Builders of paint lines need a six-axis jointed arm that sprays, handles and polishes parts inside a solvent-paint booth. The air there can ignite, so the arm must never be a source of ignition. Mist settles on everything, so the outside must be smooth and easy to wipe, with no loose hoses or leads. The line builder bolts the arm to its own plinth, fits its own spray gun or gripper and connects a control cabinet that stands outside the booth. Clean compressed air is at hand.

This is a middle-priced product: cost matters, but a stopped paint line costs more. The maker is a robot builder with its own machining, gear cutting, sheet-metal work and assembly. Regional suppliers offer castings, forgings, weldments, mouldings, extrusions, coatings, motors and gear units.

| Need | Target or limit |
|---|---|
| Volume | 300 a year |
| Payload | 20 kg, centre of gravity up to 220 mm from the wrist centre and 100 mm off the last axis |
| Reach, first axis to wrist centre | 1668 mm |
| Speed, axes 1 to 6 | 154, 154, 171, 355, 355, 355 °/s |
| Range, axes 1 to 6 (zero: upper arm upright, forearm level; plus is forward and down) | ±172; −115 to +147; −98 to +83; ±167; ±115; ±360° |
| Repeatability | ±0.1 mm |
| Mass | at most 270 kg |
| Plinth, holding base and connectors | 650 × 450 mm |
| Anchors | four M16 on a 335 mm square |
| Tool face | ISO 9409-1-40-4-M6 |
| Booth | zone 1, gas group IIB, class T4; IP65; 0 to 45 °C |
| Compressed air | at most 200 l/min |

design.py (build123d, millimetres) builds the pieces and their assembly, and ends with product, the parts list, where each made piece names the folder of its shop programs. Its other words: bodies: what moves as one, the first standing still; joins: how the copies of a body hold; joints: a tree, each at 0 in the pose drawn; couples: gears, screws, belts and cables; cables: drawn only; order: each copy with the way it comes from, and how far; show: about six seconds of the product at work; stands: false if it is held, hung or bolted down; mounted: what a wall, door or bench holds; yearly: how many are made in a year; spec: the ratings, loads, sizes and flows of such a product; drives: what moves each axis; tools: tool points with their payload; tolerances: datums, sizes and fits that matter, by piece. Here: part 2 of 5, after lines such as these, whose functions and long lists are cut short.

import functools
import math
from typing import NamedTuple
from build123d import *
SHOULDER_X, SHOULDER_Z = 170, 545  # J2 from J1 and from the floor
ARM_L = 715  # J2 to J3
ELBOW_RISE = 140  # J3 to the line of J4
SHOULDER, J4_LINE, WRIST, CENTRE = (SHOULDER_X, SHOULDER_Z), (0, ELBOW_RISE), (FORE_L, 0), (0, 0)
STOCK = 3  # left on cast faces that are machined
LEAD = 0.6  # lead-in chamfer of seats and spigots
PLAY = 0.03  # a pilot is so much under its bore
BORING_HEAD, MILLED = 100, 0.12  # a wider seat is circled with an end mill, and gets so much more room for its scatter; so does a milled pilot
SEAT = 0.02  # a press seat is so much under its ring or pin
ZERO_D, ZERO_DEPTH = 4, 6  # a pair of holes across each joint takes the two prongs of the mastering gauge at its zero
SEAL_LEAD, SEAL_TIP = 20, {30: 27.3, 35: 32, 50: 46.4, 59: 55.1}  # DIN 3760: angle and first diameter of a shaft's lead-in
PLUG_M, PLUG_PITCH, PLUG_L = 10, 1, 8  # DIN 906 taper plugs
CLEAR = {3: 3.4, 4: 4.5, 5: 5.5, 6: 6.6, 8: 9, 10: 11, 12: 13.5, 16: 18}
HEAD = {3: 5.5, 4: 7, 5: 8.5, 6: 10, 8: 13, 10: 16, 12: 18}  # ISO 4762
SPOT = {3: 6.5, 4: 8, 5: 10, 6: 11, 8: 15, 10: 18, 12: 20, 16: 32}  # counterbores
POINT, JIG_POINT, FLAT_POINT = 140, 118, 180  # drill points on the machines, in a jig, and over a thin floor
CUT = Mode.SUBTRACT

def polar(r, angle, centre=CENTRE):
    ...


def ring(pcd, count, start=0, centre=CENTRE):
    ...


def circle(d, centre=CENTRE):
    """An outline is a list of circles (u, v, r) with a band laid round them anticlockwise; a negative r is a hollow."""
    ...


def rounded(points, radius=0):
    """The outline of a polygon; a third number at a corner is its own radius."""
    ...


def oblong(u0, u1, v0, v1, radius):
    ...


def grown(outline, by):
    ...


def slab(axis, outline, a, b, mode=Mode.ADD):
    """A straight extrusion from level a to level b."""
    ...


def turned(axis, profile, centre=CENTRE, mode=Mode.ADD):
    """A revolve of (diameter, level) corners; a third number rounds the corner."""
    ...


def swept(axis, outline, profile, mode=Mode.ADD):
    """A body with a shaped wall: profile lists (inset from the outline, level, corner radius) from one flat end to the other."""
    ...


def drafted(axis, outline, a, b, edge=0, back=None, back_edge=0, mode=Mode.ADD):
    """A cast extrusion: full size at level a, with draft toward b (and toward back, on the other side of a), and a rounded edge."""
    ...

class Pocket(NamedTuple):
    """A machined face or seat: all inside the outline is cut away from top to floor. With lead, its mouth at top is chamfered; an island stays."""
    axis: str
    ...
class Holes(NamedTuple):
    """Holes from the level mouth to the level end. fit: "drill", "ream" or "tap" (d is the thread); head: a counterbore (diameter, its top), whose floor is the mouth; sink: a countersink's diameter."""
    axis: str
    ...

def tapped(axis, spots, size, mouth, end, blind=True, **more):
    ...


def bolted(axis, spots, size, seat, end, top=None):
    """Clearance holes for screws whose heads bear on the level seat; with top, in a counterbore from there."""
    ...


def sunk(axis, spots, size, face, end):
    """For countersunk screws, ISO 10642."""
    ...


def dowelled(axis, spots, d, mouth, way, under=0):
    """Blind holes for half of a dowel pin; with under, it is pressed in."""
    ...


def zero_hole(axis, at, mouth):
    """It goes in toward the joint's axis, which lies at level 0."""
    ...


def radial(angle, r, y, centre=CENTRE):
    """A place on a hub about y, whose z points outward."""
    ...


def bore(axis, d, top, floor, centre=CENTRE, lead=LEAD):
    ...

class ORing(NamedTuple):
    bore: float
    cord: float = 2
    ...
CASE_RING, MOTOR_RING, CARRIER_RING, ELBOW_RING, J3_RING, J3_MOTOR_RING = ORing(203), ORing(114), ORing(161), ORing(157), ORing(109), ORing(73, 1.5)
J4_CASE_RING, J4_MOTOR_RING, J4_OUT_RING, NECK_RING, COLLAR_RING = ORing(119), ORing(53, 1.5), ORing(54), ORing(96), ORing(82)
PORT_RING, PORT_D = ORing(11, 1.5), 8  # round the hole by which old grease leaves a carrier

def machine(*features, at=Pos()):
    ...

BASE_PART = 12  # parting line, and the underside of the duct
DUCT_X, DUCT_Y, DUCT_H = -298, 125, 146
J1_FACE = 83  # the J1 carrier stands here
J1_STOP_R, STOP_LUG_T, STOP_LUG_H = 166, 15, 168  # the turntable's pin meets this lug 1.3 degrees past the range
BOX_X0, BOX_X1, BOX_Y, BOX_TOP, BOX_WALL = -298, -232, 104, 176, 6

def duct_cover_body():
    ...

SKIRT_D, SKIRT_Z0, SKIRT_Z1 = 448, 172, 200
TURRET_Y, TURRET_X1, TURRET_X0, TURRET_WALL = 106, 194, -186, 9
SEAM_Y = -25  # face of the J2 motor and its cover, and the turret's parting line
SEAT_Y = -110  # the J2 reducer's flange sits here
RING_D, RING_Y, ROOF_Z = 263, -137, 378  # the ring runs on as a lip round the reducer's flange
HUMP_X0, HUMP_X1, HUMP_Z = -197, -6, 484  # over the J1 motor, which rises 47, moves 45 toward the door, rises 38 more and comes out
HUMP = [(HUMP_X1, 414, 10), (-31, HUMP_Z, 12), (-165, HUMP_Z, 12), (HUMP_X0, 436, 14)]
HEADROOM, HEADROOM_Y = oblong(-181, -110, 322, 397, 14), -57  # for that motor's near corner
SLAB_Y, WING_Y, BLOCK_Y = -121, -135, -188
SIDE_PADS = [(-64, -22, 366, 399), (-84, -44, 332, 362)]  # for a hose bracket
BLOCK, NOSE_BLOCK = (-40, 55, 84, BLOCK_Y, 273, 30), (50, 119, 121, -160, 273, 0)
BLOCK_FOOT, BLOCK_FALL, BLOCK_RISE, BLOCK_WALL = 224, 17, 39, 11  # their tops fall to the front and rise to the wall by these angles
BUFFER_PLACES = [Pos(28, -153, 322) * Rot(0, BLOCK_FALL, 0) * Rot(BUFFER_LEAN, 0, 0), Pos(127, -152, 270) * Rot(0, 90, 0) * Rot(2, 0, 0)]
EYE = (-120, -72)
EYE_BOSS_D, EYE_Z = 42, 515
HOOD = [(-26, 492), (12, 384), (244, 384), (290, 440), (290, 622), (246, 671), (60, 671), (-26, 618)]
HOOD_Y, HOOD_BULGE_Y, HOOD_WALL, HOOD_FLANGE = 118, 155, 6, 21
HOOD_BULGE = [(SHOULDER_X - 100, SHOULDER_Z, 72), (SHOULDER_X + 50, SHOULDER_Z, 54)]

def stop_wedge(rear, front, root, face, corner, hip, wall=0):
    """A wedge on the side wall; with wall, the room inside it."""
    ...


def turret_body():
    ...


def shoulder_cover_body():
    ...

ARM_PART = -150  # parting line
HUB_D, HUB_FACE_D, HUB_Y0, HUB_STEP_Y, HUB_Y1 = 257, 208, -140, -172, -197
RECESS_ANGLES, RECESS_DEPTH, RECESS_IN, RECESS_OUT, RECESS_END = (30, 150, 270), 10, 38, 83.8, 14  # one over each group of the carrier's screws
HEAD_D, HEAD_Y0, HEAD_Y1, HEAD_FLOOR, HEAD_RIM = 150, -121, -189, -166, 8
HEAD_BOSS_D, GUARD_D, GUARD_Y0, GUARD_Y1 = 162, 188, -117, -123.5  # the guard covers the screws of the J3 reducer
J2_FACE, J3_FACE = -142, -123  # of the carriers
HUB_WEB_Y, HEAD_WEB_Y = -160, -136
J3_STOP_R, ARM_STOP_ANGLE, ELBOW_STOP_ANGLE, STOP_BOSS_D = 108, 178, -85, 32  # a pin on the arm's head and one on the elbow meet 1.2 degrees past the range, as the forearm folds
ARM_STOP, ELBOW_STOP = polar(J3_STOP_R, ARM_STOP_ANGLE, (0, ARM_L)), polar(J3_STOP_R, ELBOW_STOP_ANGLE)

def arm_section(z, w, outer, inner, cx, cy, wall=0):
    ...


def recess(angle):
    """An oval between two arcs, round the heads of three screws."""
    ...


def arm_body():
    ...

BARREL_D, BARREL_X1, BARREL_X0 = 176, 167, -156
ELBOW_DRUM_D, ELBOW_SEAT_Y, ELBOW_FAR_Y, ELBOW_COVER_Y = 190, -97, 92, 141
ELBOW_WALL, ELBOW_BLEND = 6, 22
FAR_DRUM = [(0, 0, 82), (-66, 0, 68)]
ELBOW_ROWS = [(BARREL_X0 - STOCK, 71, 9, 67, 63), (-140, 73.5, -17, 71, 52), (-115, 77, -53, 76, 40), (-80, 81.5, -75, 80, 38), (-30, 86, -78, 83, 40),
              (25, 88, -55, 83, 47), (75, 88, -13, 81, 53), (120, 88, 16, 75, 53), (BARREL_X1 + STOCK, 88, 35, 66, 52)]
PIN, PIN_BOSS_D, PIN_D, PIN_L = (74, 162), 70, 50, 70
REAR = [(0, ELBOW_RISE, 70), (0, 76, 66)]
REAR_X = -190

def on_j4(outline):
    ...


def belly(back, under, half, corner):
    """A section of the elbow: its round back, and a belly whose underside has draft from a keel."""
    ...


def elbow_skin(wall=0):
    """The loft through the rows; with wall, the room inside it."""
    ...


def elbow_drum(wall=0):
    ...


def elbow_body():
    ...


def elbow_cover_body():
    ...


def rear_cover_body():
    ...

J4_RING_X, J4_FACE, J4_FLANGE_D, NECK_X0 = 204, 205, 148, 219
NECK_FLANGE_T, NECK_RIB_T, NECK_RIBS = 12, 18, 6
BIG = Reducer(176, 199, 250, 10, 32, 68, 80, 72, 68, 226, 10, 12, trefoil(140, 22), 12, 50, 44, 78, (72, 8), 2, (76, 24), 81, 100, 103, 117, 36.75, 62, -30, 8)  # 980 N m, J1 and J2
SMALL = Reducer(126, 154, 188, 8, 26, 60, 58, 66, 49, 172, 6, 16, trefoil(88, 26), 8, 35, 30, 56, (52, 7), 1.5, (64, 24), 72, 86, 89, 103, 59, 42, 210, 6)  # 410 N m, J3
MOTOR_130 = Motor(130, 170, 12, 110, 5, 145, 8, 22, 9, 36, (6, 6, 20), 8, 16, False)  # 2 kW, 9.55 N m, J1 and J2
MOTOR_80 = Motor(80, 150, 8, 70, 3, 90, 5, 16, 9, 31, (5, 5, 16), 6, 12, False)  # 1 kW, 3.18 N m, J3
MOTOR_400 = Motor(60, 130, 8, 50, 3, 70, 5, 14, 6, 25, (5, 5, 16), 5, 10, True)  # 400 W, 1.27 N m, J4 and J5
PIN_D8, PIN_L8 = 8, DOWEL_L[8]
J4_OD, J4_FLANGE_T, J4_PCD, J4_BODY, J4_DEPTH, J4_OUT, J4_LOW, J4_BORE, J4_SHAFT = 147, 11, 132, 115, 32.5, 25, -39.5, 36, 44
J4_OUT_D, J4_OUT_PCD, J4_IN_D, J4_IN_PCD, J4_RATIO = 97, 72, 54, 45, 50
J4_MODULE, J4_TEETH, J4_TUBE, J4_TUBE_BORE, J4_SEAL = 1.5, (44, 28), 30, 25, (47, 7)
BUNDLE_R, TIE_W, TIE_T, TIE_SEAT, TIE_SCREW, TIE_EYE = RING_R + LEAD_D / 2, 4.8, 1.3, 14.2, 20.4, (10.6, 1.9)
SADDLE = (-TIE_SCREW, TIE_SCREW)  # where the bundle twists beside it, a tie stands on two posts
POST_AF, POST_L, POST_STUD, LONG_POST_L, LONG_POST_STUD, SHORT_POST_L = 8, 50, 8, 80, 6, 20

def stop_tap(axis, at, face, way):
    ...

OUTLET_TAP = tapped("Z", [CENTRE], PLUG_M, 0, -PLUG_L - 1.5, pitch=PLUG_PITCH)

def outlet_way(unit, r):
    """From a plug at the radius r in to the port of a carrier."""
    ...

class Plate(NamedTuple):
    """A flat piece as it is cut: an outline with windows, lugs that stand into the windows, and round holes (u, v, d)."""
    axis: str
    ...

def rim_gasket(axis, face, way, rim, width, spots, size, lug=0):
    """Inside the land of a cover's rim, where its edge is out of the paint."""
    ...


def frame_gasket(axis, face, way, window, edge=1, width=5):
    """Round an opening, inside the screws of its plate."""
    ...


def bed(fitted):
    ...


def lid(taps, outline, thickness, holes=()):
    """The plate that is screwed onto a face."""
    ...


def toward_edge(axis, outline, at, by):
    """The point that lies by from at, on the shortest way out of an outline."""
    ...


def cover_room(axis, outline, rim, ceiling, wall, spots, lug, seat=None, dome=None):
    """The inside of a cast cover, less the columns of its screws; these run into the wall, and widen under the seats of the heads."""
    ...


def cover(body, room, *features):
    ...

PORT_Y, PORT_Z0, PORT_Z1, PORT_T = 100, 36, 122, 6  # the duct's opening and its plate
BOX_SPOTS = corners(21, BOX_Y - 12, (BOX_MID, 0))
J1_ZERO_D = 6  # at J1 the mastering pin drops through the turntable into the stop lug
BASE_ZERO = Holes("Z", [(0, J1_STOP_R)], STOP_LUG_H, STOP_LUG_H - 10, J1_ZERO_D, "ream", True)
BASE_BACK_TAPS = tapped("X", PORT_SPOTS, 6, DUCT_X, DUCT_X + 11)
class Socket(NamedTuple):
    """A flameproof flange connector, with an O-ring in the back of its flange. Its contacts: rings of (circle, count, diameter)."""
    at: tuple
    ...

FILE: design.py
# power and signals; the switches of the purge have an intrinsically safe socket of their own
SOCKETS = [Socket((-34, 70), 52, 64, 50, 5, ORing(55), ((0, 1, 3.6), (21, 9, 3.6), (38, 21, 1.6))), Socket((32, 70), 41, 52, 40, 4, ORing(44, 1.5), ((0, 1, 1.6), (10, 6, 1.6), (20, 12, 1.6), (30, 18, 1.6)))]
SOCKET_BACK, SOCKET_FLANGE, SAFE_SOCKET, SAFE_M, SAFE_PITCH = 20, 4, (32, 110), 16, 1.5
AIR_PORTS, VENT, EARTH = [(-84, 56), (80, 102)], (80, 58), (-80, 104)  # inlet and pressure switch, outlet, earth screw
G14, G14_PITCH, G12, G12_PITCH = 13.16, 1.337, 20.96, 1.814  # G1/4 and G1/2
PORT = oblong(-PORT_Y, PORT_Y, PORT_Z0, PORT_Z1, 8)
PORT_PLATE = lid(BASE_BACK_TAPS, oblong(3 - DUCT_Y, DUCT_Y - 3, BASE_PART + 2, DUCT_H - 2, 6), PORT_T, [(*s.at, s.barrel + 1) for s in SOCKETS])
PORT_GASKET = frame_gasket("X", DUCT_X, -1, PORT, 1.5)
PORT_GROOVE = bed(PORT_GASKET)._replace(island=grown(bed(PORT_GASKET).outline, -8))
PORT_SOCKET_TAPS = [tapped("X", s.spots(s.at), s.screw, PORT_PLATE.b, PORT_PLATE.a, False) for s in SOCKETS]
PORT_ENTRIES = [tapped("X", spots, d, PORT_PLATE.b, PORT_PLATE.a, False, pitch=pitch) for spots, d, pitch in ((AIR_PORTS, G14, G14_PITCH), ([VENT], G12, G12_PITCH), ([SAFE_SOCKET], SAFE_M, SAFE_PITCH))]
PORT_EARTH_TAP = tapped("X", [EARTH], 5, PORT_PLATE.a, PORT_PLATE.b, False)
PORT_POST_TAP = tapped("X", [(4, 42)], 5, PORT_PLATE.a, PORT_PLATE.b, False)
BOX = oblong(BOX_X0, BOX_X1, -BOX_Y, BOX_Y, 8)
BOX_GASKET = rim_gasket("Z", DUCT_H, 1, oblong(BOX_X0, BOX_X1, -BOX_Y, BOX_Y, 8.5), BOX_WALL + 1, BOX_SPOTS, 5, 16)
BOX_RIM = Pocket("Z", grown(BOX, 2), DUCT_H - STOCK, DUCT_H)
BOX_BOLTS = bolted("Z", BOX_SPOTS, 5, BOX_TOP - 17, DUCT_H, BOX_TOP)


def make_connector_plate():
    with BuildPart() as plate:
        add(PORT_PLATE.part())
        machine(PORT_GROOVE, *PORT_SOCKET_TAPS, *PORT_ENTRIES, PORT_EARTH_TAP, PORT_POST_TAP)
    return plate.part


def duct_cover_room():
    return cover_room("Z", oblong(BOX_X0, BOX_X1, -BOX_Y, BOX_Y, 12), DUCT_H, BOX_TOP - BOX_WALL, BOX_WALL, BOX_SPOTS, 14)


def make_duct_cover():
    """Over the base's earth screw."""
    return cover(duct_cover_body(), duct_cover_room(), BOX_RIM, bed(BOX_GASKET), BOX_BOLTS)


# ---------------------------------------------------------------- what a big joint's housing has, at J1 and J2
class Housing(NamedTuple):
    seat: Pocket
    room: Pocket
    ring: Pocket
    case_taps: Holes
    case_pin: Holes
    seal: Pocket
    tube: Pocket
    spigot: Pocket
    pinion: Pocket
    motor_ring: Pocket
    motor_taps: Holes


GEAR_ROOM_D, PINION_ROOM_D, PLUG_R = 166, 60, 62


def big_housing(axis, face, centre):
    motor, floor = (centre[0] - BIG.offset(), centre[1]), face + BIG.length + 1
    top = face + BIG.motor
    return Housing(bore(axis, BIG.body, face + BIG.seat, floor, centre), bore(axis, GEAR_ROOM_D, floor, face + BIG.roof, centre, 0), CASE_RING.groove(axis, face + BIG.seat, -1, centre),
                   tapped(axis, ring(BIG.case_pcd, BIG.case_n, 180 / BIG.case_n, centre), BIG.case_m, face + BIG.seat, face + BIG.seat + 22), dowelled(axis, [BIG.case_pin(centre)], BIG.case_dowel, face + BIG.seat, 1),
                   bore(axis, BIG.seal[0], top, top - BIG.seal[1] - 0.5, centre), bore(axis, BIG.tube + 4, top - BIG.seal[1] - 0.5, face + BIG.roof - 1, centre, 0),
                   bore(axis, MOTOR_130.spigot, top, top - MOTOR_130.spigot_h - 1, motor), bore(axis, PINION_ROOM_D, top - MOTOR_130.spigot_h - 1, floor - 1, motor, 0),
                   MOTOR_RING.groove(axis, top, 1, motor), tapped(axis, MOTOR_130.spots(motor), MOTOR_130.screw, top, top - 21, False))


def cast_gear_room(face, mouth):
    """The section of the reducer's seat and the gear room as cast, with stock."""
    floor = face + BIG.length + 1
    return [(0, mouth), (BIG.body - 2 * STOCK, mouth), (BIG.body - 2 * STOCK - 2, floor - STOCK, 3), (GEAR_ROOM_D - 2 * STOCK, floor - STOCK, 3), (GEAR_ROOM_D - 2 * STOCK - 2, face + BIG.roof - STOCK, 4), (0, face + BIG.roof - STOCK)]


# ---------------------------------------------------------------- turntable
TABLE_T, TABLE_RIM, TABLE_BOSS_D = 16, 13, 252
TURRET_SPOTS = [(170, 0), *[(x, side * 89) for x in (148, 114, -114, -148) for side in (1, -1)]]
TURRET_PINS = [(170, 45), (170, -45), (-131, 89), (-131, -89)]
J1_HOUSING = big_housing("Z", J1_FACE, CENTRE)
TABLE_UNDER = Pocket("Z", circle(TABLE_BOSS_D + 4), J1_FACE + BIG.seat - STOCK, J1_FACE + BIG.seat)
TABLE_TOP = Pocket("Z", circle(SKIRT_D + 4), SKIRT_Z1 + STOCK, SKIRT_Z1)
TABLE_BOLTS = bolted("Z", TURRET_SPOTS, 12, SKIRT_Z1 - TABLE_T + 1, SKIRT_Z1 + STOCK, SKIRT_Z1 - TABLE_T - 4)
TABLE_PINS = Holes("Z", TURRET_PINS, SKIRT_Z1 - TABLE_T - 1, SKIRT_Z1 + STOCK, PIN_D8 - SEAT, "ream")
TABLE_PLUGS = tapped("Z", [(PLUG_R, 0), (0, PLUG_R)], PLUG_M, SKIRT_Z1, J1_FACE + BIG.roof, False, pitch=PLUG_PITCH)  # grease inlet and vent
TABLE_STOP_SEAT = Pocket("Z", circle(STOP_BOSS_D + 4, (0, -J1_STOP_R)), STOP_LUG_H, STOP_LUG_H + STOCK)
TABLE_STOP_TAP = stop_tap("Z", (0, -J1_STOP_R), TABLE_STOP_SEAT.floor, 1)
TABLE_ZERO = Holes("Z", BASE_ZERO.spots, SKIRT_Z1 - TABLE_T, SKIRT_Z1 + STOCK, J1_ZERO_D, "ream")


@functools.cache
def turntable_casting():
    seat, under = J1_FACE + BIG.seat - STOCK, SKIRT_Z1 - TABLE_T
    with BuildPart() as table:
        turned("Z", [(0, seat), (TABLE_BOSS_D, seat, 2), (TABLE_BOSS_D + 3, under, 5), (SKIRT_D - 2 * TABLE_RIM - 4, under, 5), (SKIRT_D - 2 * TABLE_RIM, SKIRT_Z0, 2),
                     (SKIRT_D - 1.4, SKIRT_Z0, 3), (SKIRT_D, SKIRT_Z1 + STOCK), (0, SKIRT_Z1 + STOCK)])
        drafted("Z", circle(PINION_ROOM_D + 22, (-BIG.offset(), 0)), under + 1, J1_FACE + BIG.length - 10, 6)
        drafted("Z", circle(STOP_BOSS_D, TABLE_STOP_TAP.spots[0]), under + 1, TABLE_STOP_SEAT.top, 2)
        turned("Z", cast_gear_room(J1_FACE, seat), mode=CUT)
    return table.part


def make_turntable():
    with BuildPart() as table:
        add(turntable_casting())
        machine(TABLE_UNDER, TABLE_TOP, TABLE_BOLTS, TABLE_PINS, TABLE_PLUGS, TABLE_STOP_SEAT, TABLE_STOP_TAP, TABLE_ZERO, *J1_HOUSING)
    return table.part


# ---------------------------------------------------------------- turret
SOLE_T = 20
SOLE_OPENING = oblong(-172, 100, SKIRT_Z1 - 45, SKIRT_Z1 + SOLE_T + 12, 8)  # seen from the side
SOLE_OPENING_Y = 77
TURRET_ROOM = [(TURRET_X1 - TURRET_WALL, SKIRT_Z1 + SOLE_T), (TURRET_X1 - TURRET_WALL, ROOF_Z - TURRET_WALL), (-28, ROOF_Z - TURRET_WALL, 12), (-28, 426), (-138, 426), (-159, 354, 16), (-203, 334), (-223, 293), (-223, 253), (-196, 236), (-176, SKIRT_Z1 + SOLE_T)]
UPRIGHT_ROOM = [(-140, 300), (TURRET_X1 - TURRET_WALL - 1, 300), (TURRET_X1 - TURRET_WALL - 1, 440), (52, 598), (-61, 502, 14), (-138, 428, 20)]
SLAB_ROOM = [(-150, 233), (153, 233), (153, 410), (20, 489), (-68, 489), (-134, 426, 16), (-150, 380)]
WING_ROOM = [(-91, 235), (-91, 351), (-157, 351), (-200, 331), (-219, 292), (-219, 256), (-196, 240)]
WINDOW_X, WINDOW_Z = 36, 431
WINDOW = oblong(WINDOW_X - 28, WINDOW_X + 28, WINDOW_Z - 27, WINDOW_Z + 27, 14)  # the harness passes into the shoulder cover here
HUMP_ROOM = grown(rounded([(HUMP_X1, 291), *(p[:2] for p in HUMP), (HUMP_X0, 291)], 18), -TURRET_WALL)
DOOR = rounded([(-189, 218), (179, 218), (179, 367), (-10, 367, 8), (-10, 414), (-34, 480), (-162, 480), (-191, 435)], 12)
DOOR_WINDOW = rounded([(-169, 238), (156, 238), (156, 345), (-31, 345, 14), (-31, 424), (-54, 460), (-146, 460), (-169, 424)], 8)
DOOR_SPOTS = [*[(x, 227) for x in (-174, -91, -4, 83, 164)], (168, 292), (164, 356), (73, 356), (-18, 358), (-19, 412), (-47, 470), (-100, 472), (-153, 470), (-181, 422), (-181, 325)]
HOOD_SPOTS = [(-8, 484), (238, 656), (276, 596), (276, 452), (96, 398)]
HOOD_OPEN_SPOTS = [(-10, 610), (84, 657), (238, 399)]
J2_HOUSING = big_housing("Y", J2_FACE, SHOULDER)
TURRET_SOLE = Pocket("Z", oblong(TURRET_X0 - 4, TURRET_X1 + 4, SLAB_Y, TURRET_Y + 6, 0), SKIRT_Z1 - 2 * STOCK, SKIRT_Z1)
TURRET_TAPS = tapped("Z", TURRET_SPOTS, 12, SKIRT_Z1, SKIRT_Z1 + SOLE_T + 4, False)
TURRET_PIN_HOLES = Holes("Z", TURRET_PINS[::3], SKIRT_Z1, SKIRT_Z1 + SOLE_T + 4, PIN_D8, "ream")
TURRET_SEAT = Pocket("Y", circle(BIG.flange + 2, SHOULDER), RING_Y, SEAT_Y)
TURRET_SEAM = Pocket("Y", grown(rounded(HOOD, 36), 5), SEAM_Y + STOCK, SEAM_Y)
TURRET_HOOD_TAPS = tapped("Y", HOOD_SPOTS, 8, SEAM_Y, SEAM_Y - 14)
TURRET_OPEN_TAPS = tapped("Y", HOOD_OPEN_SPOTS, 8, SEAM_Y, SEAM_Y - HOOD_FLANGE, False)
TURRET_DOOR_FACE = Pocket("Y", oblong(-240, TURRET_X1 + 2, SKIRT_Z1 - 6, HUMP_Z + 4, 0), TURRET_Y + STOCK, TURRET_Y)
TURRET_DOOR_TAPS = tapped("Y", DOOR_SPOTS, 6, TURRET_Y, TURRET_Y - TURRET_WALL - 6)
DOOR_GASKET = frame_gasket("Y", TURRET_Y, -1, DOOR_WINDOW, 0.5)
TURRET_ZERO = Holes("X", [(SEAT_Y + 12, SHOULDER_Z)], SHOULDER_X + RING_D / 2 + 1, SHOULDER_X + RING_D / 2 - ZERO_DEPTH, ZERO_D, "ream", True, point=JIG_POINT)
FLANK_D = 18  # the eye's seat is milled with the side of this cutter
EYE_SEAT = Pocket("Y", [(EYE[0] + dx, EYE_Z + FLANK_D / 2, FLANK_D / 2) for dx in (28, -32)], -TURRET_Y, EYE[1] + 18)
BUFFER_M, STUD_L, EYE_M = 10, 14, 10
BUFFER_TAP = tapped("Z", [CENTRE], BUFFER_M, 0, -STUD_L - 2)
PLUG_X = 186
TURRET_EYE_TAP = tapped("Z", [EYE], EYE_M, EYE_Z, EYE_Z - 20)
TURRET_PLUG = tapped("Z", [(PLUG_X, -56)], PLUG_M, SHOULDER_Z + RING_D / 2 + 1, SHOULDER_Z + RING_D / 2 - 14, False, pitch=PLUG_PITCH)  # grease inlet
TURRET_GREASE = Holes("Z", TURRET_PLUG.spots, TURRET_PLUG.end, SHOULDER_Z + GEAR_ROOM_D / 2 - 6, TURRET_PLUG.core())
TURRET_DRAIN = tapped("Y", [(SHOULDER_X, SHOULDER_Z - PLUG_R)], PLUG_M, SEAM_Y, J2_FACE + BIG.roof, False, pitch=PLUG_PITCH)
HOOD_TIE_X = 116
TURRET_POST_TAP = tapped("Y", [(HOOD_TIE_X, WINDOW_Z + x) for x in SADDLE], 5, SEAM_Y, SEAM_Y - POST_STUD - 1.5)
TURRET_SIDE_TAPS = [tapped("Y", [(96, 243)], 8, NOSE_BLOCK[3], NOSE_BLOCK[3] + 9), tapped("Y", [(-92, 233)], 6, WING_Y, WING_Y + 6)]  # for a hose bracket


@functools.cache
def turret_room():
    """The cored inside, with its three openings."""
    part, inner = SEAM_Y + STOCK, TURRET_Y - TURRET_WALL
    with BuildPart() as buffer_boss:  # it closes the stud's hole
        drafted("Z", circle(2 * BUFFER_M + 4), -5, -STUD_L - 12, 6)
    with BuildPart() as room:
        drafted("Y", rounded(UPRIGHT_ROOM, 9), SEAM_Y - HOOD_FLANGE + 2, -inner, 5)
        drafted("Y", rounded(SLAB_ROOM, 8), -inner + 8, SLAB_Y + TURRET_WALL, 5)
        drafted("Y", circle(RING_D - 7, SHOULDER), SLAB_Y, part, mode=CUT)
        drafted("Y", circle(PINION_ROOM_D + 22, (SHOULDER_X - BIG.offset(), SHOULDER_Z)), part, J2_FACE + BIG.length - 10, 6, mode=CUT)
        drafted("Y", oblong(EYE[0] - 17, EYE[0] + 17, 462, EYE_Z, 8), SLAB_Y, part, mode=CUT)
        drafted("Y", rounded(TURRET_ROOM, 9), part, inner, 5, back=-inner, back_edge=5)
        drafted("Y", HUMP_ROOM, part + TURRET_WALL, inner - 0.5, 4, back=part + TURRET_WALL - 3, back_edge=2)
        drafted("Y", rounded(WING_ROOM, 8), -inner + 8, WING_Y + TURRET_WALL, 5)
        add(stop_wedge(*BLOCK, BLOCK_WALL))
        add(BUFFER_PLACES[0] * buffer_boss.part, mode=CUT)
        for pad in SIDE_PADS:
            drafted("Y", grown(oblong(*pad, 12), -7), SLAB_Y + TURRET_WALL + 3, WING_Y - 1 + TURRET_WALL, 3)
        drafted("Y", grown(HEADROOM, -TURRET_WALL), part + TURRET_WALL, HEADROOM_Y + TURRET_WALL, 3)
        drafted("Y", SOLE_OPENING, part, SOLE_OPENING_Y, 5, back=-SOLE_OPENING_Y, back_edge=5)
        drafted("Y", WINDOW, SEAM_Y - HOOD_FLANGE - 6, SEAM_Y + 40)
        drafted("Y", DOOR_WINDOW, inner - 6, TURRET_Y + 45)
    return room.part


@functools.cache
def turret_outside():
    with BuildPart() as body:
        add(turret_body())
        lip = BIG.flange + 2 - 2 * STOCK
        turned("Y", [(0, RING_Y - 1), (lip + 1.2, RING_Y - 1), (lip, SEAT_Y - STOCK, 2), *cast_gear_room(J2_FACE, SEAT_Y - STOCK)[1:]], SHOULDER, CUT)
    return body.part


def make_turret():
    with BuildPart() as turret:
        add(turret_outside())
        add(turret_room(), mode=CUT)
        machine(TURRET_SOLE, TURRET_TAPS, TURRET_PIN_HOLES)
        machine(TURRET_SEAT, TURRET_SEAM, *J2_HOUSING, TURRET_HOOD_TAPS, TURRET_OPEN_TAPS, TURRET_DRAIN, TURRET_POST_TAP)
        machine(TURRET_DOOR_FACE, bed(DOOR_GASKET), TURRET_DOOR_TAPS, EYE_SEAT, TURRET_EYE_TAP, TURRET_PLUG, TURRET_GREASE, TURRET_ZERO, *TURRET_SIDE_TAPS)
        for place in BUFFER_PLACES:
            machine(BUFFER_TAP, at=place)
    return turret.part


TURRET_DOOR = lid(TURRET_DOOR_TAPS, DOOR, 3)
HOOD_GASKET = rim_gasket("Y", SEAM_Y, 1, rounded(HOOD, 22), HOOD_WALL + 1, HOOD_SPOTS + HOOD_OPEN_SPOTS, 8, 22)
HOOD_RIM = Pocket("Y", grown(rounded(HOOD, 22), 2), SEAM_Y - STOCK, SEAM_Y)
HOOD_BOLTS = Holes("Y", HOOD_SPOTS + HOOD_OPEN_SPOTS, HOOD_Y - 15, SEAM_Y, CLEAR[8])
HOOD_NOTCHES = [Pocket("Y", [(*s, SPOT[8] / 2), (*toward_edge("Y", rounded(HOOD, 22), s, 16), 11)], HOOD_Y, HOOD_BOLTS.mouth) for s in HOOD_BOLTS.spots]
HOOD_PLUG = tapped("Z", [(PLUG_X, 70)], PLUG_M, HOOD[5][1], HOOD[5][1] - 10, False, pitch=PLUG_PITCH)  # for the leak test


def shoulder_cover_room():
    with BuildPart() as room:
        add(cover_room("Y", rounded(HOOD, 22), SEAM_Y, HOOD_Y - HOOD_WALL, HOOD_WALL, HOOD_BOLTS.spots, 17))
        drafted("Y", grown(HOOD_BULGE, -HOOD_WALL), HOOD_Y - 2 * HOOD_WALL, HOOD_BULGE_Y - HOOD_WALL, 7)
    return room.part


def make_shoulder_cover():
    return cover(shoulder_cover_body(), shoulder_cover_room(), HOOD_RIM, bed(HOOD_GASKET), *HOOD_NOTCHES, HOOD_BOLTS, HOOD_PLUG)


# ---------------------------------------------------------------- upper arm
ELBOW_AXIS = (0, ARM_L)
HEAD_CAP_D, HEAD_CAP_T, HEAD_OPEN_D = 126, 4, 105
HUB_WALL, HUB_ROOM_D, HUB_NECK_D, HEAD_ROOM_D = 7, 194, 58, 134
RECESS_COVER_T, RECESS_SCREW_R = 4, 47
# the room, in rows as the outside
ARM_ROOM_ROWS = [(50, 68, -188, -161, 6, 6), (100, 75, -188, -154, 6, 6), (125, 78, -188.5, -151, 6, 6), (200, 69, -188.5, -149, 8, 8), (250, 67, -204, -149, 17, 20), (390, 64, -199, -151, 18, 20), (470, 65, -196, -151, 18, 20),
                 (555, 65, -192, -139, 17, 18), (600, 60, -176, -136, 6, 6), (640, 60, -160, -135, 3, 3), (653, 59, -157.5, -135, 3, 3), (668, 36, -157.5, -135.5, 3, 3), (700, 34, -157.5, -136.5, 3, 3)]
ARM_DOOR_Y, ARM_DOOR, ARM_WINDOW = -143, oblong(-45, 45, 280, 460, 12), oblong(-28, 28, 292, 448, 14)
ARM_DOOR_SPOTS = [(x, z) for x in (-39, 39) for z in (292, 370, 448)]
ARM_LANE, ARM_TIES, ARM_EARTH = (-6, -169.5), (314, 378), 430  # where the harness runs, where it is tied, and where its earth wire ends
# troughs in the two webs leave the twisting bundle 2.5 of room on each side
HUB_TROUGH, HEAD_TROUGH = [(-156, 20), (-156, 96, 20), (-170, 130), (-170, 20)], [(-150, 580), (-135, 606), (-134, 628), (-131, 642, 20), (-131, ARM_L - 15), (-150, ARM_L - 15)]
hanging = lambda spots: [(u, ARM_L - v) for u, v in spots]
turned_round = lambda spots: [(-u, v) for u, v in spots]
ARM_HUB_FACE = Pocket("Y", circle(BIG.body + 7), HUB_Y0 + 2, HUB_Y0)  # runs 2 from the reducer's case
ARM_HUB_SEAT = bore("Y", BIG.carrier, HUB_Y0, J2_FACE)
ARM_HUB_GROOVE = CARRIER_RING.groove("Y", J2_FACE, 1)
ARM_HUB_BOLTS = bolted("Y", BIG.carrier_spots, BIG.carrier_m, HUB_WEB_Y, J2_FACE, HUB_WEB_Y - 4)
ARM_HUB_RELIEFS = Holes("Y", BIG.carrier_spots[1::3], J2_FACE, J2_FACE - 6, 16, blind=True, point=JIG_POINT)  # for the heads of the screws that hold it on the mill
ARM_HUB_PIN = Holes("Y", turned_round([BIG.pin()]), J2_FACE, HUB_WEB_Y - 3, PIN_D8 - SEAT, "ream")
RECESS_SEATS = [Pocket("Y", grown(recess(a), 0.3), HUB_Y1 + RECESS_DEPTH - 3, HUB_Y1 + RECESS_DEPTH + RECESS_COVER_T) for a in RECESS_ANGLES]
ARM_HUB_TAPS = tapped("Y", [polar(RECESS_SCREW_R, a) for a in RECESS_ANGLES], 4, RECESS_SEATS[0].floor, RECESS_SEATS[0].floor + 9.5)
ARM_GUARD_FACE = Pocket("Y", circle(GUARD_D + 2, ELBOW_AXIS), GUARD_Y0 + 2, GUARD_Y0)  # runs 2 from the reducer's flange
ARM_HEAD_FACE = Pocket("Y", circle(HEAD_BOSS_D - 4, ELBOW_AXIS), GUARD_Y0, HEAD_Y0)
ARM_HEAD_SEAT = bore("Y", SMALL.carrier, HEAD_Y0, J3_FACE, ELBOW_AXIS)
ARM_HEAD_GROOVE = J3_RING.groove("Y", J3_FACE, 1, ELBOW_AXIS)
ARM_HEAD_WAY = bore("Y", SMALL.tube_flange + 6, HEAD_WEB_Y - 2, HEAD_Y0 + 2, ELBOW_AXIS, 0)
ARM_HEAD_BOLTS = bolted("Y", hanging(SMALL.carrier_spots), SMALL.carrier_m, HEAD_WEB_Y + 1.5, J3_FACE, HEAD_FLOOR)
ARM_HEAD_PIN = Holes("Y", hanging([SMALL.pin()]), J3_FACE, HEAD_WEB_Y - 2, PIN_D8 - SEAT, "ream")
ARM_HEAD_CAP = bore("Y", HEAD_CAP_D + 0.4, HEAD_FLOOR - 3, HEAD_FLOOR + HEAD_CAP_T, ELBOW_AXIS, 0)
ARM_HEAD_TAPS = tapped("Y", [polar(HEAD_CAP_D / 2 - 6, a, ELBOW_AXIS) for a in (0, 60, 120, 180, 220, 320)], 4, ARM_HEAD_CAP.floor, ARM_HEAD_CAP.floor + 9.5)
HEAD_GASKET = rim_gasket("Y", ARM_HEAD_CAP.floor, 1, circle(HEAD_CAP_D, ELBOW_AXIS), (HEAD_CAP_D - HEAD_OPEN_D) / 2, ARM_HEAD_TAPS.spots, 4)
ARM_DOOR_SEAT = Pocket("Y", grown(ARM_DOOR, 1), HUB_Y0 + 2, ARM_DOOR_Y)
ARM_DOOR_TAPS = tapped("Y", ARM_DOOR_SPOTS, 4, ARM_DOOR_Y, ARM_DOOR_Y - 9, False)
ARM_GASKET = frame_gasket("Y", ARM_DOOR_Y, -1, ARM_WINDOW)
ARM_TIE_SEAT = ARM_LANE[1] - TIE_SEAT
ARM_TIE_TAPS = tapped("Y", [(ARM_LANE[0] + TIE_SCREW, z) for z in (*ARM_TIES, ARM_EARTH)], 5, ARM_TIE_SEAT, ARM_TIE_SEAT - 9.5, head=(18, ARM_TIE_SEAT + STOCK + 1))
ARM_STOP_SEAT = Pocket("Y", circle(STOP_BOSS_D - 6, ARM_STOP), HEAD_Y0 + 2, HEAD_Y0)
ARM_STOP_TAP = stop_tap("Y", ARM_STOP, HEAD_Y0, -1)
ARM_ZEROS = [zero_hole("X", (ARM_PART, 0), HUB_D / 2), zero_hole("X", (HEAD_Y0 - 14, ARM_L), HEAD_BOSS_D / 2)]
# old grease leaves the J2 and J3 carriers through the webs, to plugs on the rear of the hub and of the head
J2_PORT, J3_PORT, HUB_OUTLET_Y, HEAD_OUTLET_Y = *turned_round([BIG.port()]), *hanging([SMALL.port()]), -151, -130
ARM_PORTS = [Holes("Y", [J2_PORT], J2_FACE, HUB_OUTLET_Y, PORT_D, blind=True), Holes("Y", [J3_PORT], J3_FACE, HEAD_OUTLET_Y, PORT_D, blind=True)]
ARM_PORT_GROOVES = [PORT_RING.groove("Y", J2_FACE, 1, J2_PORT), PORT_RING.groove("Y", J3_FACE, 1, J3_PORT)]
HUB_OUTLET_SINK = 2.5  # the hub's rim slopes, so its plug begins under a countersink
HUB_OUTLET_R, HUB_OUTLET_TAP = HUB_D / 2 - HUB_OUTLET_SINK, OUTLET_TAP._replace(mouth=HUB_OUTLET_SINK, sink=PLUG_M + 2 * HUB_OUTLET_SINK)
ARM_OUTLETS = [(radial(180 - BIG.port_angle, HUB_OUTLET_R, HUB_OUTLET_Y), (HUB_OUTLET_TAP, outlet_way(BIG, HUB_OUTLET_R))),
               (radial(-SMALL.port_angle, HEAD_BOSS_D / 2, HEAD_OUTLET_Y, ELBOW_AXIS), (OUTLET_TAP, outlet_way(SMALL, HEAD_BOSS_D / 2)))]


@functools.cache
def arm_room():
    """The cored way for the harness, with its three openings."""
    with BuildPart() as room:
        add(Solid.make_loft([arm_section(*row) for row in ARM_ROOM_ROWS], ruled=True))
        drafted("Y", circle(HUB_ROOM_D), HUB_STEP_Y, HUB_Y1 + HUB_WALL, 4, back=HUB_WEB_Y - 2, back_edge=4)
        for angle in RECESS_ANGLES:
            slab("Y", circle(100, polar(82, angle)), HUB_Y1, HUB_Y0, CUT)
        for s in ARM_TIE_TAPS.spots:
            drafted("Y", circle(14, s), -210, ARM_TIE_SEAT + 2, 1.5, mode=CUT)
        slab("X", rounded(HUB_TROUGH), -20, 18)
        slab("X", rounded(HEAD_TROUGH), -14, 14)
        way = BIG.tube_flange + 6
        turned("Y", [(0, HUB_STEP_Y), (HUB_NECK_D, HUB_STEP_Y), (HUB_NECK_D, J2_FACE - 11), (way + 1, J2_FACE - 11, 2), (way, HUB_Y0 + 1), (way - 2, HUB_Y0 + 40), (0, HUB_Y0 + 40)])
        swept("Y", circle(HEAD_ROOM_D, ELBOW_AXIS), [(0, HEAD_WEB_Y - 1.5, 4), (0, HEAD_WEB_Y - 12, 4)])
        drafted("Y", circle(HEAD_OPEN_D, ELBOW_AXIS), HEAD_WEB_Y - 0.2, HEAD_Y1 - 25)
        drafted("Y", ARM_WINDOW, ARM_PART - 6, HUB_Y0 + 40)
    return room.part

def make_upper_arm():
    with BuildPart() as arm:
        add(arm_body())
        add(arm_room(), mode=CUT)
        machine(ARM_HUB_FACE, ARM_HUB_SEAT, ARM_HUB_GROOVE, ARM_HUB_BOLTS, ARM_HUB_RELIEFS, ARM_HUB_PIN, *RECESS_SEATS, ARM_HUB_TAPS)
        machine(ARM_GUARD_FACE, ARM_HEAD_FACE, ARM_HEAD_SEAT, ARM_HEAD_GROOVE, ARM_HEAD_WAY, ARM_HEAD_BOLTS, ARM_HEAD_PIN, ARM_HEAD_CAP, ARM_HEAD_TAPS)
        machine(bed(HEAD_GASKET), ARM_DOOR_SEAT, bed(ARM_GASKET), ARM_DOOR_TAPS, ARM_TIE_TAPS, ARM_STOP_SEAT, ARM_STOP_TAP, *ARM_ZEROS, *ARM_PORTS, *ARM_PORT_GROOVES)
        for place, holes in ARM_OUTLETS:
            machine(*holes, at=place)
    return arm.part


ARM_DOOR_PLATE = lid(ARM_DOOR_TAPS, ARM_DOOR, 2)
RECESS_COVER = Plate("Y", RECESS_SEATS[0].floor, HUB_Y1 + RECESS_DEPTH, recess(0), [])  # it keeps paint off the screws' heads, and is the floor of the recess
RECESS_SINK = sunk("Y", [(RECESS_SCREW_R, 0)], 4, RECESS_COVER.b, RECESS_COVER.a)
HEAD_CAP = Plate("Y", HEAD_FLOOR + HEAD_CAP_T, HEAD_FLOOR, circle(HEAD_CAP_D, ELBOW_AXIS), [])
HEAD_CAP_SINKS = sunk("Y", ARM_HEAD_TAPS.spots, 4, HEAD_FLOOR, HEAD_FLOOR + HEAD_CAP_T)


def make_hub_cover():
    with BuildPart() as plate:
        add(RECESS_COVER.part())
        machine(RECESS_SINK)
    return plate.part


def make_elbow_cap():
    with BuildPart() as cap:
        add(HEAD_CAP.part())
        machine(HEAD_CAP_SINKS)
    return cap.part


# ---------------------------------------------------------------- elbow housing and its covers
J4_SEAT, J4_OFFSET = J4_FACE - J4_OUT, J4_MODULE * sum(J4_TEETH) / 2
J4_MOTOR_X, J4_ROOF_X, J4_MOTOR = 113, 125.5, (0, -J4_OFFSET)
J4_BOSS = [(0, 0, 63), (-22, -76, 12), (22, -76, 12)]  # the back of the J4 housing, which locates and clocks it
J4_SPOTS = [polar(80.5, a) for a in range(-36, 217, 36)]
FRONT_WALL, SEAT_WALL, RIM_W = 18, 22, 13
FAR_SPOTS = [*[polar(75.5, a) for a in (35, 100, -35, -100)], (-127.5, 0)]
REAR_SPOTS = [(-63, 130), (63, 130), (0, 203.5), (-48, 41), (48, 41)]
ELBOW_SEAT = Pocket("Y", circle(ELBOW_DRUM_D + 20), ELBOW_SEAT_Y - STOCK - 1, ELBOW_SEAT_Y)
ELBOW_BORE = bore("Y", SMALL.body, ELBOW_SEAT_Y, ELBOW_SEAT_Y + SEAT_WALL + 2)
ELBOW_GROOVE = ELBOW_RING.groove("Y", ELBOW_SEAT_Y, -1)
ELBOW_CASE_TAPS = tapped("Y", SMALL.case_bolts().spots, SMALL.case_m, ELBOW_SEAT_Y, ELBOW_SEAT_Y + 15)
ELBOW_PIN_SEAT = Pocket("Y", circle(PIN_BOSS_D + 4, PIN), ELBOW_SEAT_Y - STOCK, ELBOW_SEAT_Y)
ELBOW_PIN_TAP = tapped("Y", [PIN], BUFFER_M, ELBOW_SEAT_Y, ELBOW_SEAT_Y + STUD_L + 2)
ELBOW_DOWEL = dowelled("Y", [SMALL.case_pin()], SMALL.case_dowel, ELBOW_SEAT_Y, 1)
ELBOW_STOP_SEAT = Pocket("Y", circle(STOP_BOSS_D + 20, ELBOW_STOP), ELBOW_SEAT.top, ELBOW_SEAT_Y)
ELBOW_STOP_TAP = stop_tap("Y", ELBOW_STOP, ELBOW_SEAT_Y, 1)
ELBOW_ZERO = zero_hole("X", (ELBOW_SEAT_Y + 7, 0), ELBOW_DRUM_D / 2 + 1)
ELBOW_FAR = Pocket("Y", grown(FAR_DRUM, 14), ELBOW_FAR_Y + STOCK, ELBOW_FAR_Y)
ELBOW_FAR_TAPS = tapped("Y", FAR_SPOTS, 5, ELBOW_FAR_Y, ELBOW_FAR_Y - 10)
ELBOW_FRONT = Pocket("X", oblong(-92, 92, ELBOW_RISE - 110, ELBOW_RISE + 92, 0), BARREL_X1 + 2 * STOCK, BARREL_X1)
ELBOW_MOUTH = Pocket("X", on_j4(J4_BOSS), BARREL_X1, BARREL_X1 - FRONT_WALL - 3)
ELBOW_FRONT_TAPS = tapped("X", on_j4(J4_SPOTS), 5, BARREL_X1, BARREL_X1 - 10)
ELBOW_BACK = Pocket("X", grown(REAR, 10), BARREL_X0 - 2 * STOCK, BARREL_X0)
ELBOW_BACK_TAPS = tapped("X", REAR_SPOTS, 5, BARREL_X0, BARREL_X0 + 10)


@functools.cache
def elbow_room():
    """The cored inside, with its four openings."""
    w, front = ELBOW_WALL, BARREL_X1 - FRONT_WALL
    with BuildPart() as room:
        add(elbow_skin(w))
        elbow_drum(w)
        slab("Y", oblong(front, 300, 0, 300, 10), 100, -100, CUT)
        slab("Y", oblong(-300, BARREL_X0 + 15, -100, 300, 10), 100, -100, CUT)
        drafted("Y", circle(ELBOW_DRUM_D + 8), -140, ELBOW_SEAT_Y + SEAT_WALL, 3, mode=CUT)
        drafted("Y", circle(30, PIN), -100, ELBOW_SEAT_Y + 26, 3, mode=CUT)
        drafted("Y", [(0, 0, FAR_DRUM[0][2] - 2 * w), grown(FAR_DRUM, 2 - w)[1]], 26, ELBOW_FAR_Y - 10)
        drafted("Y", grown(FAR_DRUM, 4), 140, ELBOW_FAR_Y - 15, 3, mode=CUT)
        drafted("Y", grown(FAR_DRUM, 1 - RIM_W), 40, ELBOW_FAR_Y + 45)
        drafted("Y", circle(SMALL.body - 2 * STOCK), -60, ELBOW_SEAT_Y - 45)
        slab("X", grown(on_j4(J4_BOSS), -STOCK), front - 30, BARREL_X1 + 45)
        slab("X", grown(REAR, -RIM_W), BARREL_X0 + 40, BARREL_X0 - 45)
    return room.part


def make_elbow_housing():
    with BuildPart() as housing:
        add(elbow_body())
        add(elbow_room(), mode=CUT)
        machine(ELBOW_SEAT, ELBOW_BORE, ELBOW_GROOVE, ELBOW_CASE_TAPS, ELBOW_DOWEL, ELBOW_PIN_SEAT, ELBOW_PIN_TAP, ELBOW_STOP_SEAT, ELBOW_STOP_TAP, ELBOW_ZERO)
        machine(ELBOW_FAR, ELBOW_FAR_TAPS, ELBOW_FRONT, ELBOW_MOUTH, ELBOW_FRONT_TAPS, ELBOW_BACK, ELBOW_BACK_TAPS)
    return housing.part


def notched(axis, spots, size, seat, rim, top):
    """Screw holes whose seats are notches in a cover's edge."""
    return [*[Pocket(axis, circle(HEAD[size] + 6, s), top, seat) for s in spots], Holes(axis, spots, seat, rim, CLEAR[size])]


COVER_WALL = 5.5
FAR_GASKET = rim_gasket("Y", ELBOW_FAR_Y, 1, FAR_DRUM, RIM_W, FAR_SPOTS, 5)
FAR_RIM = Pocket("Y", grown(FAR_DRUM, 2), ELBOW_FAR_Y - STOCK, ELBOW_FAR_Y)
FAR_SCREWS = notched("Y", FAR_SPOTS, 5, ELBOW_COVER_Y - 17, ELBOW_FAR_Y, ELBOW_COVER_Y)
REAR_GASKET = rim_gasket("X", BARREL_X0, -1, REAR, RIM_W, REAR_SPOTS, 5)
REAR_RIM = Pocket("X", grown(REAR, 2), BARREL_X0 + STOCK, BARREL_X0)
REAR_BOLTS = Holes("X", REAR_SPOTS, BARREL_X0 - 7, BARREL_X0, CLEAR[5])
REAR_NOTCHES = [Pocket("X", [(*s, r), (*toward_edge("X", REAR, s, 14), r + 2)], REAR_X, REAR_BOLTS.mouth) for s, r in zip(REAR_SPOTS, (13, 13, 6, 6, 6))]


def elbow_cover_room():
    return cover_room("Y", FAR_DRUM, ELBOW_FAR_Y, ELBOW_COVER_Y - COVER_WALL, COVER_WALL, FAR_SPOTS, 13, FAR_SCREWS[0].floor)


def make_elbow_cover():
    return cover(elbow_cover_body(), elbow_cover_room(), FAR_RIM, bed(FAR_GASKET), *FAR_SCREWS)


def rear_cover_room():
    with BuildPart() as dome:
        swept("X", REAR, [(COVER_WALL, REAR_RIM.top), (COVER_WALL + 0.5, BARREL_X0 - 18, 8), (14, REAR_X + COVER_WALL, 8)])
        for notch in REAR_NOTCHES:
            (u, v, r), (far_u, far_v, far_r) = notch.outline
            swept("X", [(u, v, r + 4.5), (far_u, far_v, far_r + 9)], [(0, REAR_RIM.top + 1), (-1, REAR_X)], CUT)
    return dome.part


def make_rear_cover():
    return cover(rear_cover_body(), rear_cover_room(), REAR_RIM, bed(REAR_GASKET), *REAR_NOTCHES, REAR_BOLTS)


# ---------------------------------------------------------------- J3 gear case, on the reducer's back
CASE_Y0, CASE_Y1, CASE_ROOM_D, J3_MOTOR = J3_FACE + SMALL.length, J3_FACE + SMALL.motor, 104, (-SMALL.offset(), 0)
CASE = [(0, 0, 68), (*J3_MOTOR, 53)]
CASE_SPOTS = [polar(62, a) for a in (0, 52, 112, -52, -112)]
CASE_ROOM = bore("Y", CASE_ROOM_D, CASE_Y0, J3_FACE + SMALL.roof)
CASE_BOLTS = bolted("Y", CASE_SPOTS, 5, CASE_Y1, CASE_Y0)
CASE_SEAL = bore("Y", SMALL.seal[0], CASE_Y1, CASE_Y1 - SMALL.seal[1] - 0.5)
CASE_TUBE = bore("Y", SMALL.tube + 4, CASE_SEAL.floor, CASE_ROOM.floor - 1, lead=0)
CASE_SPIGOT = bore("Y", MOTOR_80.spigot, CASE_Y1, CASE_Y1 - MOTOR_80.spigot_h - 1, J3_MOTOR, 0.4)
CASE_PINION = bore("Y", 44, CASE_SPIGOT.floor, CASE_Y0 + 5, J3_MOTOR, 0)
CASE_MOTOR_TAPS = tapped("Y", MOTOR_80.spots(J3_MOTOR), MOTOR_80.screw, CASE_Y1, CASE_Y1 - 9.5)
CASE_PLUGS = tapped("Y", [polar(41, a) for a in (26, -26)], PLUG_M, CASE_Y1, CASE_ROOM.floor, False, pitch=PLUG_PITCH)  # grease inlet and vent
CASE_GROOVE, CASE_MOTOR_GROOVE = J3_RING.groove("Y", CASE_Y0, -1), J3_MOTOR_RING.groove("Y", CASE_Y1, 1, J3_MOTOR)
CASE_RELIEF = Pocket("Y", oblong(-14, 60, 58, 90, 9), CASE_Y1, CASE_Y1 - 10)  # 2.5 clear of the J4 motor
CASE_TIE_Z = 45
CASE_POST_TAP = tapped("Y", [(x, CASE_TIE_Z) for x in SADDLE], 5, CASE_Y1, CASE_Y1 - POST_STUD - 1.5)


def make_gear_case():
    with BuildPart() as case:
        slab("Y", CASE, CASE_Y0, CASE_Y1)
        machine(CASE_ROOM, CASE_BOLTS, CASE_SEAL, CASE_TUBE, CASE_SPIGOT, CASE_PINION, CASE_MOTOR_TAPS, CASE_PLUGS, CASE_GROOVE, CASE_MOTOR_GROOVE, CASE_POST_TAP, CASE_RELIEF)
    return case.part


# ---------------------------------------------------------------- J4 housing, J4 flange and neck
J4_RING = [(u, v - ELBOW_RISE, r) for u, v, r in belly(BARREL_D / 2 - 4, *ELBOW_ROWS[-1][2:])]  # the belly runs on under the ring
J4_SECTOR_R, J4_BLOCK_Y = 95, -104
J4_SECTOR = [(*polar(J4_SECTOR_R - 2.8, 98), 3), (0, 0, J4_SECTOR_R), (*polar(J4_SECTOR_R - 2.8, 178), 3), (-10, 10, 3)]  # raised, for a hose clamp
J4_BLOCK = rounded([(J4_BLOCK_Y, -16), (-78, -16), (-78, 48), (J4_BLOCK_Y, 22)], 3)  # for the mastering gauge
J4_ZERO_Z = 11
J4_FRONT = Pocket("X", oblong(J4_BLOCK_Y - 2, 96, -108, 100, 0), J4_RING_X + STOCK, J4_RING_X - 2)
J4_WELL = bore("X", J4_OD + 2, J4_FRONT.floor, J4_SEAT, lead=0.3)
J4_BORE_SEAT = bore("X", J4_BODY, J4_SEAT, J4_SEAT - J4_DEPTH - 0.5)
J4_CASE_GROOVE = J4_CASE_RING.groove("X", J4_SEAT, 1)
J4_ROOM_D = 73
J4_ROOM = bore("X", J4_ROOM_D, J4_BORE_SEAT.floor, J4_ROOF_X, lead=0)
J4_CASE_TAPS = tapped("X", ring(J4_PCD, 12, 15), 5, J4_SEAT, J4_SEAT - 10.5, point=FLAT_POINT)  # they stay blind over the sealed face
J4_BOLTS = Holes("X", J4_SPOTS, J4_RING_X - 15, BARREL_X1 - STOCK, CLEAR[5], head=(9.5, J4_RING_X))
J4_BACK = Pocket("X", grown(J4_BOSS, 6), J4_MOTOR_X - STOCK, J4_MOTOR_X)
J4_SHOULDER = Pocket("X", circle(216), J4_MOTOR_X - STOCK, BARREL_X1, island=grown(J4_BOSS, -MILLED))
J4_SEAL_SEAT = bore("X", J4_SEAL[0], J4_MOTOR_X, J4_MOTOR_X + J4_SEAL[1] + 0.5)
J4_TUBE_WAY = bore("X", J4_TUBE + 3, J4_SEAL_SEAT.floor, J4_ROOF_X + 1, lead=0)
J4_SPIGOT = bore("X", MOTOR_400.spigot, J4_MOTOR_X, J4_BORE_SEAT.floor + 0.5, J4_MOTOR, 0.4)
J4_MOTOR_TAPS = tapped("X", MOTOR_400.spots(J4_MOTOR), MOTOR_400.screw, J4_MOTOR_X, J4_MOTOR_X + 9.3)
J4_MOTOR_GROOVE = J4_MOTOR_RING.groove("X", J4_MOTOR_X, -1, J4_MOTOR)
J4_PLUGS = tapped("X", [polar(31, a) for a in (30, 150)], PLUG_M, J4_MOTOR_X, J4_ROOF_X, False, pitch=PLUG_PITCH)  # grease inlet and vent
J4_SUMP, J4_SUMP_X0, J4_SUMP_X1 = oblong(-8, 8, -83, -62, 6), 124, 148  # old grease leaves from under the pinion, by a plug in the lobe
J4_OUTLET_TAP = tapped("X", [(0, -82)], PLUG_M, J4_FRONT.floor, J4_FRONT.floor - PLUG_L - 1.5, pitch=PLUG_PITCH)
J4_OUTLET = Holes("X", J4_OUTLET_TAP.spots, J4_OUTLET_TAP.end, J4_SUMP_X1 - 4, 6, blind=True)
J4_ZERO = zero_hole("Y", (J4_RING_X - 10, J4_ZERO_Z), J4_BLOCK_Y)


@functools.cache
def j4_housing_body():
    part = BARREL_X1 - STOCK
    with BuildPart() as body:
        drafted("X", circle(BARREL_D + 1), part, J4_RING_X + STOCK - 1, 5)
        drafted("X", J4_RING, part, J4_RING_X - 4, 12)
        drafted("X", J4_SECTOR, part, J4_RING_X - 5, 2)
        drafted("X", J4_BLOCK, part, J4_RING_X + STOCK - 1, 1)
        drafted("X", circle(24, J4_OUTLET_TAP.spots[0]), part, J4_RING_X + STOCK - 1, 2)
        drafted("X", grown(J4_BOSS, STOCK), part, J4_MOTOR_X - STOCK, 2)
    return body.part


def j4_housing_room():
    """The cored seat, gear room and way for the pinion, with the core's two prints."""
    top = J4_RING_X + STOCK - 1
    with BuildPart() as room:
        turned("X", [(0, top + 30), (J4_OD - 6, top + 30), (J4_OD - 4, top), (J4_OD - 5, J4_SEAT + STOCK, 3), (J4_BODY - 6, J4_SEAT + STOCK, 2), (J4_BODY - 8, J4_BORE_SEAT.floor + STOCK, 3),
                     (J4_ROOM_D - 6, J4_BORE_SEAT.floor + STOCK, 2), (J4_ROOM_D - 8, J4_ROOF_X + STOCK, 3), (0, J4_ROOF_X + STOCK)])
        drafted("X", circle(MOTOR_400.spigot - 2 * STOCK, J4_MOTOR), J4_BORE_SEAT.floor - 2, J4_MOTOR_X - 30)
        drafted("X", oblong(-12, 12, J4_MOTOR[1], -10, 3), J4_BORE_SEAT.floor - 2, J4_ROOF_X + STOCK + 2)
        drafted("X", J4_SUMP, J4_SUMP_X1, J4_SUMP_X0, 3)
    return room.part


def make_j4_housing():
    with BuildPart() as housing:
        add(j4_housing_body())
        add(j4_housing_room(), mode=CUT)
        machine(J4_FRONT, J4_WELL, J4_BORE_SEAT, J4_CASE_GROOVE, J4_ROOM, J4_CASE_TAPS, J4_BOLTS, J4_OUTLET_TAP, J4_OUTLET, J4_ZERO)
        machine(J4_BACK, J4_SHOULDER, J4_SEAL_SEAT, J4_TUBE_WAY, J4_SPIGOT, J4_MOTOR_GROOVE, J4_MOTOR_TAPS, J4_PLUGS)
    return housing.part


NECK_BORE, NECK_PILOT, COLLAR_PILOT = 72, 90, 79


class Round(NamedTuple):
    """A turned piece: its outside and its bore as (diameter, level) corners, both with rising levels."""
    axis: str
    outside: list
    inside: list = None

    def part(self):
        inside = self.inside or [(0, self.outside[0][1]), (0, self.outside[-1][1])]
        with BuildPart(mode=Mode.PRIVATE) as piece:
            turned(self.axis, self.outside + inside[::-1])
        return piece.part


def steps(start, *runs, lead=LEAD, bore=False):
    """Corners from the level start through runs of (diameter, end level), with a chamfer at both ends and on each step's edge; a low step is a ramp."""
    out, inward = [], -2 * lead * (-1 if bore else 1)
    for k, (d, end) in enumerate(runs):
        proud = lambda i: not 0 <= i < len(runs) or (runs[i][0] > d + 3 * lead if bore else runs[i][0] < d - 3 * lead)
        ramp = lambda i: 2 * lead * ((runs[i][0] > d) == bore)
        out += [(d + inward, start), (d, start + lead)] if proud(k - 1) else [(d, start + ramp(k - 1))]
        out += [(d, end - lead), (d + inward, end)] if proud(k + 1) else [(d, end - ramp(k + 1))]
        start = end
    return out


def seal_lead(d, end, way):
    """The two corners of the cone by which a shaft enters a lip seal; its end looks along way."""
    tip = SEAL_TIP[round(d)]
    return [(d, end - way * (d - tip) / 2 / math.tan(math.radians(SEAL_LEAD))), (tip, end)][::way]


J4_FLANGE_X0, J4_FLANGE_X1, J4_TUBE_HEAD, J4_TUBE_X0, J4_TUBE_X1, J4_TUBE_PCD = J4_FACE - 1.5, NECK_X0 + 3, 56, J4_MOTOR_X - 4, NECK_X0 + 13, 44
J4_FLANGE = Round("X", steps(J4_FLANGE_X0, (J4_FLANGE_D, NECK_X0), (NECK_PILOT - PLAY, J4_FLANGE_X1)), steps(J4_FLANGE_X0, (J4_OUT_D + PLAY, J4_FACE), (J4_SHAFT + 3, J4_FACE + 2), (J4_TUBE, J4_FLANGE_X1), lead=0.5, bore=True))
J4_FLANGE_GROOVE = J4_OUT_RING.groove("X", J4_FACE, -1)
J4_FLANGE_BOLTS = bolted("X", ring(J4_OUT_PCD, 12, 15), 5, J4_FACE + 9.5, J4_FACE, J4_FLANGE_X1)
J4_NECK_TAPS = tapped("X", ring(124, NECK_RIBS, 30), 8, NECK_X0, J4_FLANGE_X0, False)
J4_TUBE_BOLTS = bolted("X", ring(J4_TUBE_PCD, 3, 30), 4, J4_TUBE_X1, J4_FLANGE_X1)
J4_TUBE_TAPS = tapped("X", J4_TUBE_BOLTS.spots, 4, J4_FLANGE_X1, J4_FLANGE_X1 - 8)
J4_OUT_DOWEL = dowelled("X", [(J4_OUT_PCD / 2, 0)], 6, J4_FACE, 1, SEAT)
J4_NECK_DOWEL = Holes("X", [polar(60, 120)], NECK_X0, J4_FLANGE_X0, 6 - SEAT, "ream")
J4_STOP_DOWEL = Holes("X", [(J4_PCD / 2, 0)], NECK_X0, J4_FLANGE_X0, PIN_D8 - SEAT, "ream")  # it stands out behind, and meets the stop block 1 degree past the range
J4_FLAT_Y = -72
J4_FLAT = Pocket("Y", oblong(J4_FLANGE_X0 - 2, NECK_X0 + 2, -20, 20, 0), -J4_FLANGE_D / 2, J4_FLAT_Y)
# the zero block stands on the flat, in line with the block on the ring
ZERO_BLOCK, ZERO_BLOCK_Y = oblong(J4_FLANGE_X0 + 0.5, NECK_X0 - 0.5, -16, 16, 2), -98
ZERO_BLOCK_TAPS = tapped("Y", [(J4_FACE + 6, z) for z in (-10, 1)], 4, J4_FLAT_Y, J4_FLAT_Y + 9.5)
ZERO_BLOCK_BOLTS = bolted("Y", ZERO_BLOCK_TAPS.spots, 4, ZERO_BLOCK_Y + 4.5, J4_FLAT_Y, ZERO_BLOCK_Y)
ZERO_BLOCK_HOLE = Holes("Y", [(J4_FACE + 6, J4_ZERO_Z)], ZERO_BLOCK_Y, ZERO_BLOCK_Y + ZERO_DEPTH, ZERO_D, "ream", True)
J4_CABLE_TUBE = Round("X", seal_lead(J4_TUBE - PLAY, J4_TUBE_X0, -1) + steps(J4_TUBE_X0, (J4_TUBE - PLAY, J4_FLANGE_X1), (J4_TUBE_HEAD, J4_TUBE_X1))[2:], steps(J4_TUBE_X0, (J4_TUBE_BORE, J4_TUBE_X1), lead=0.2, bore=True))
# the stop block lies on the reducer's flange, under two of its screws
BLOCK_SPOTS, BLOCK_T, BLOCK_H, DOG_W = J4_CASE_TAPS.spots[5:7], 5, 11.5, 19.4
STOP_BLOCK = [(*BLOCK_SPOTS[0], 7.2), (0, 0, J4_OD / 2 - 0.5), (*BLOCK_SPOTS[1], 7.2), (0, 0, -J4_BODY / 2 - 1)]
BLOCK_STEPS = [Pocket("Z", oblong(-80, -50, side * DOG_W / 2, side * 30, 0), BLOCK_H, BLOCK_T) for side in (1, -1)]
BLOCK_SINKS = sunk("Z", BLOCK_SPOTS, 5, BLOCK_T, 0)


def make_j4_flange():
    with BuildPart() as flange:
        add(J4_FLANGE.part())
        machine(J4_FLANGE_GROOVE, J4_FLANGE_BOLTS, J4_NECK_TAPS, J4_TUBE_TAPS, J4_OUT_DOWEL, J4_NECK_DOWEL, J4_STOP_DOWEL, J4_FLAT, ZERO_BLOCK_TAPS)
    return flange.part
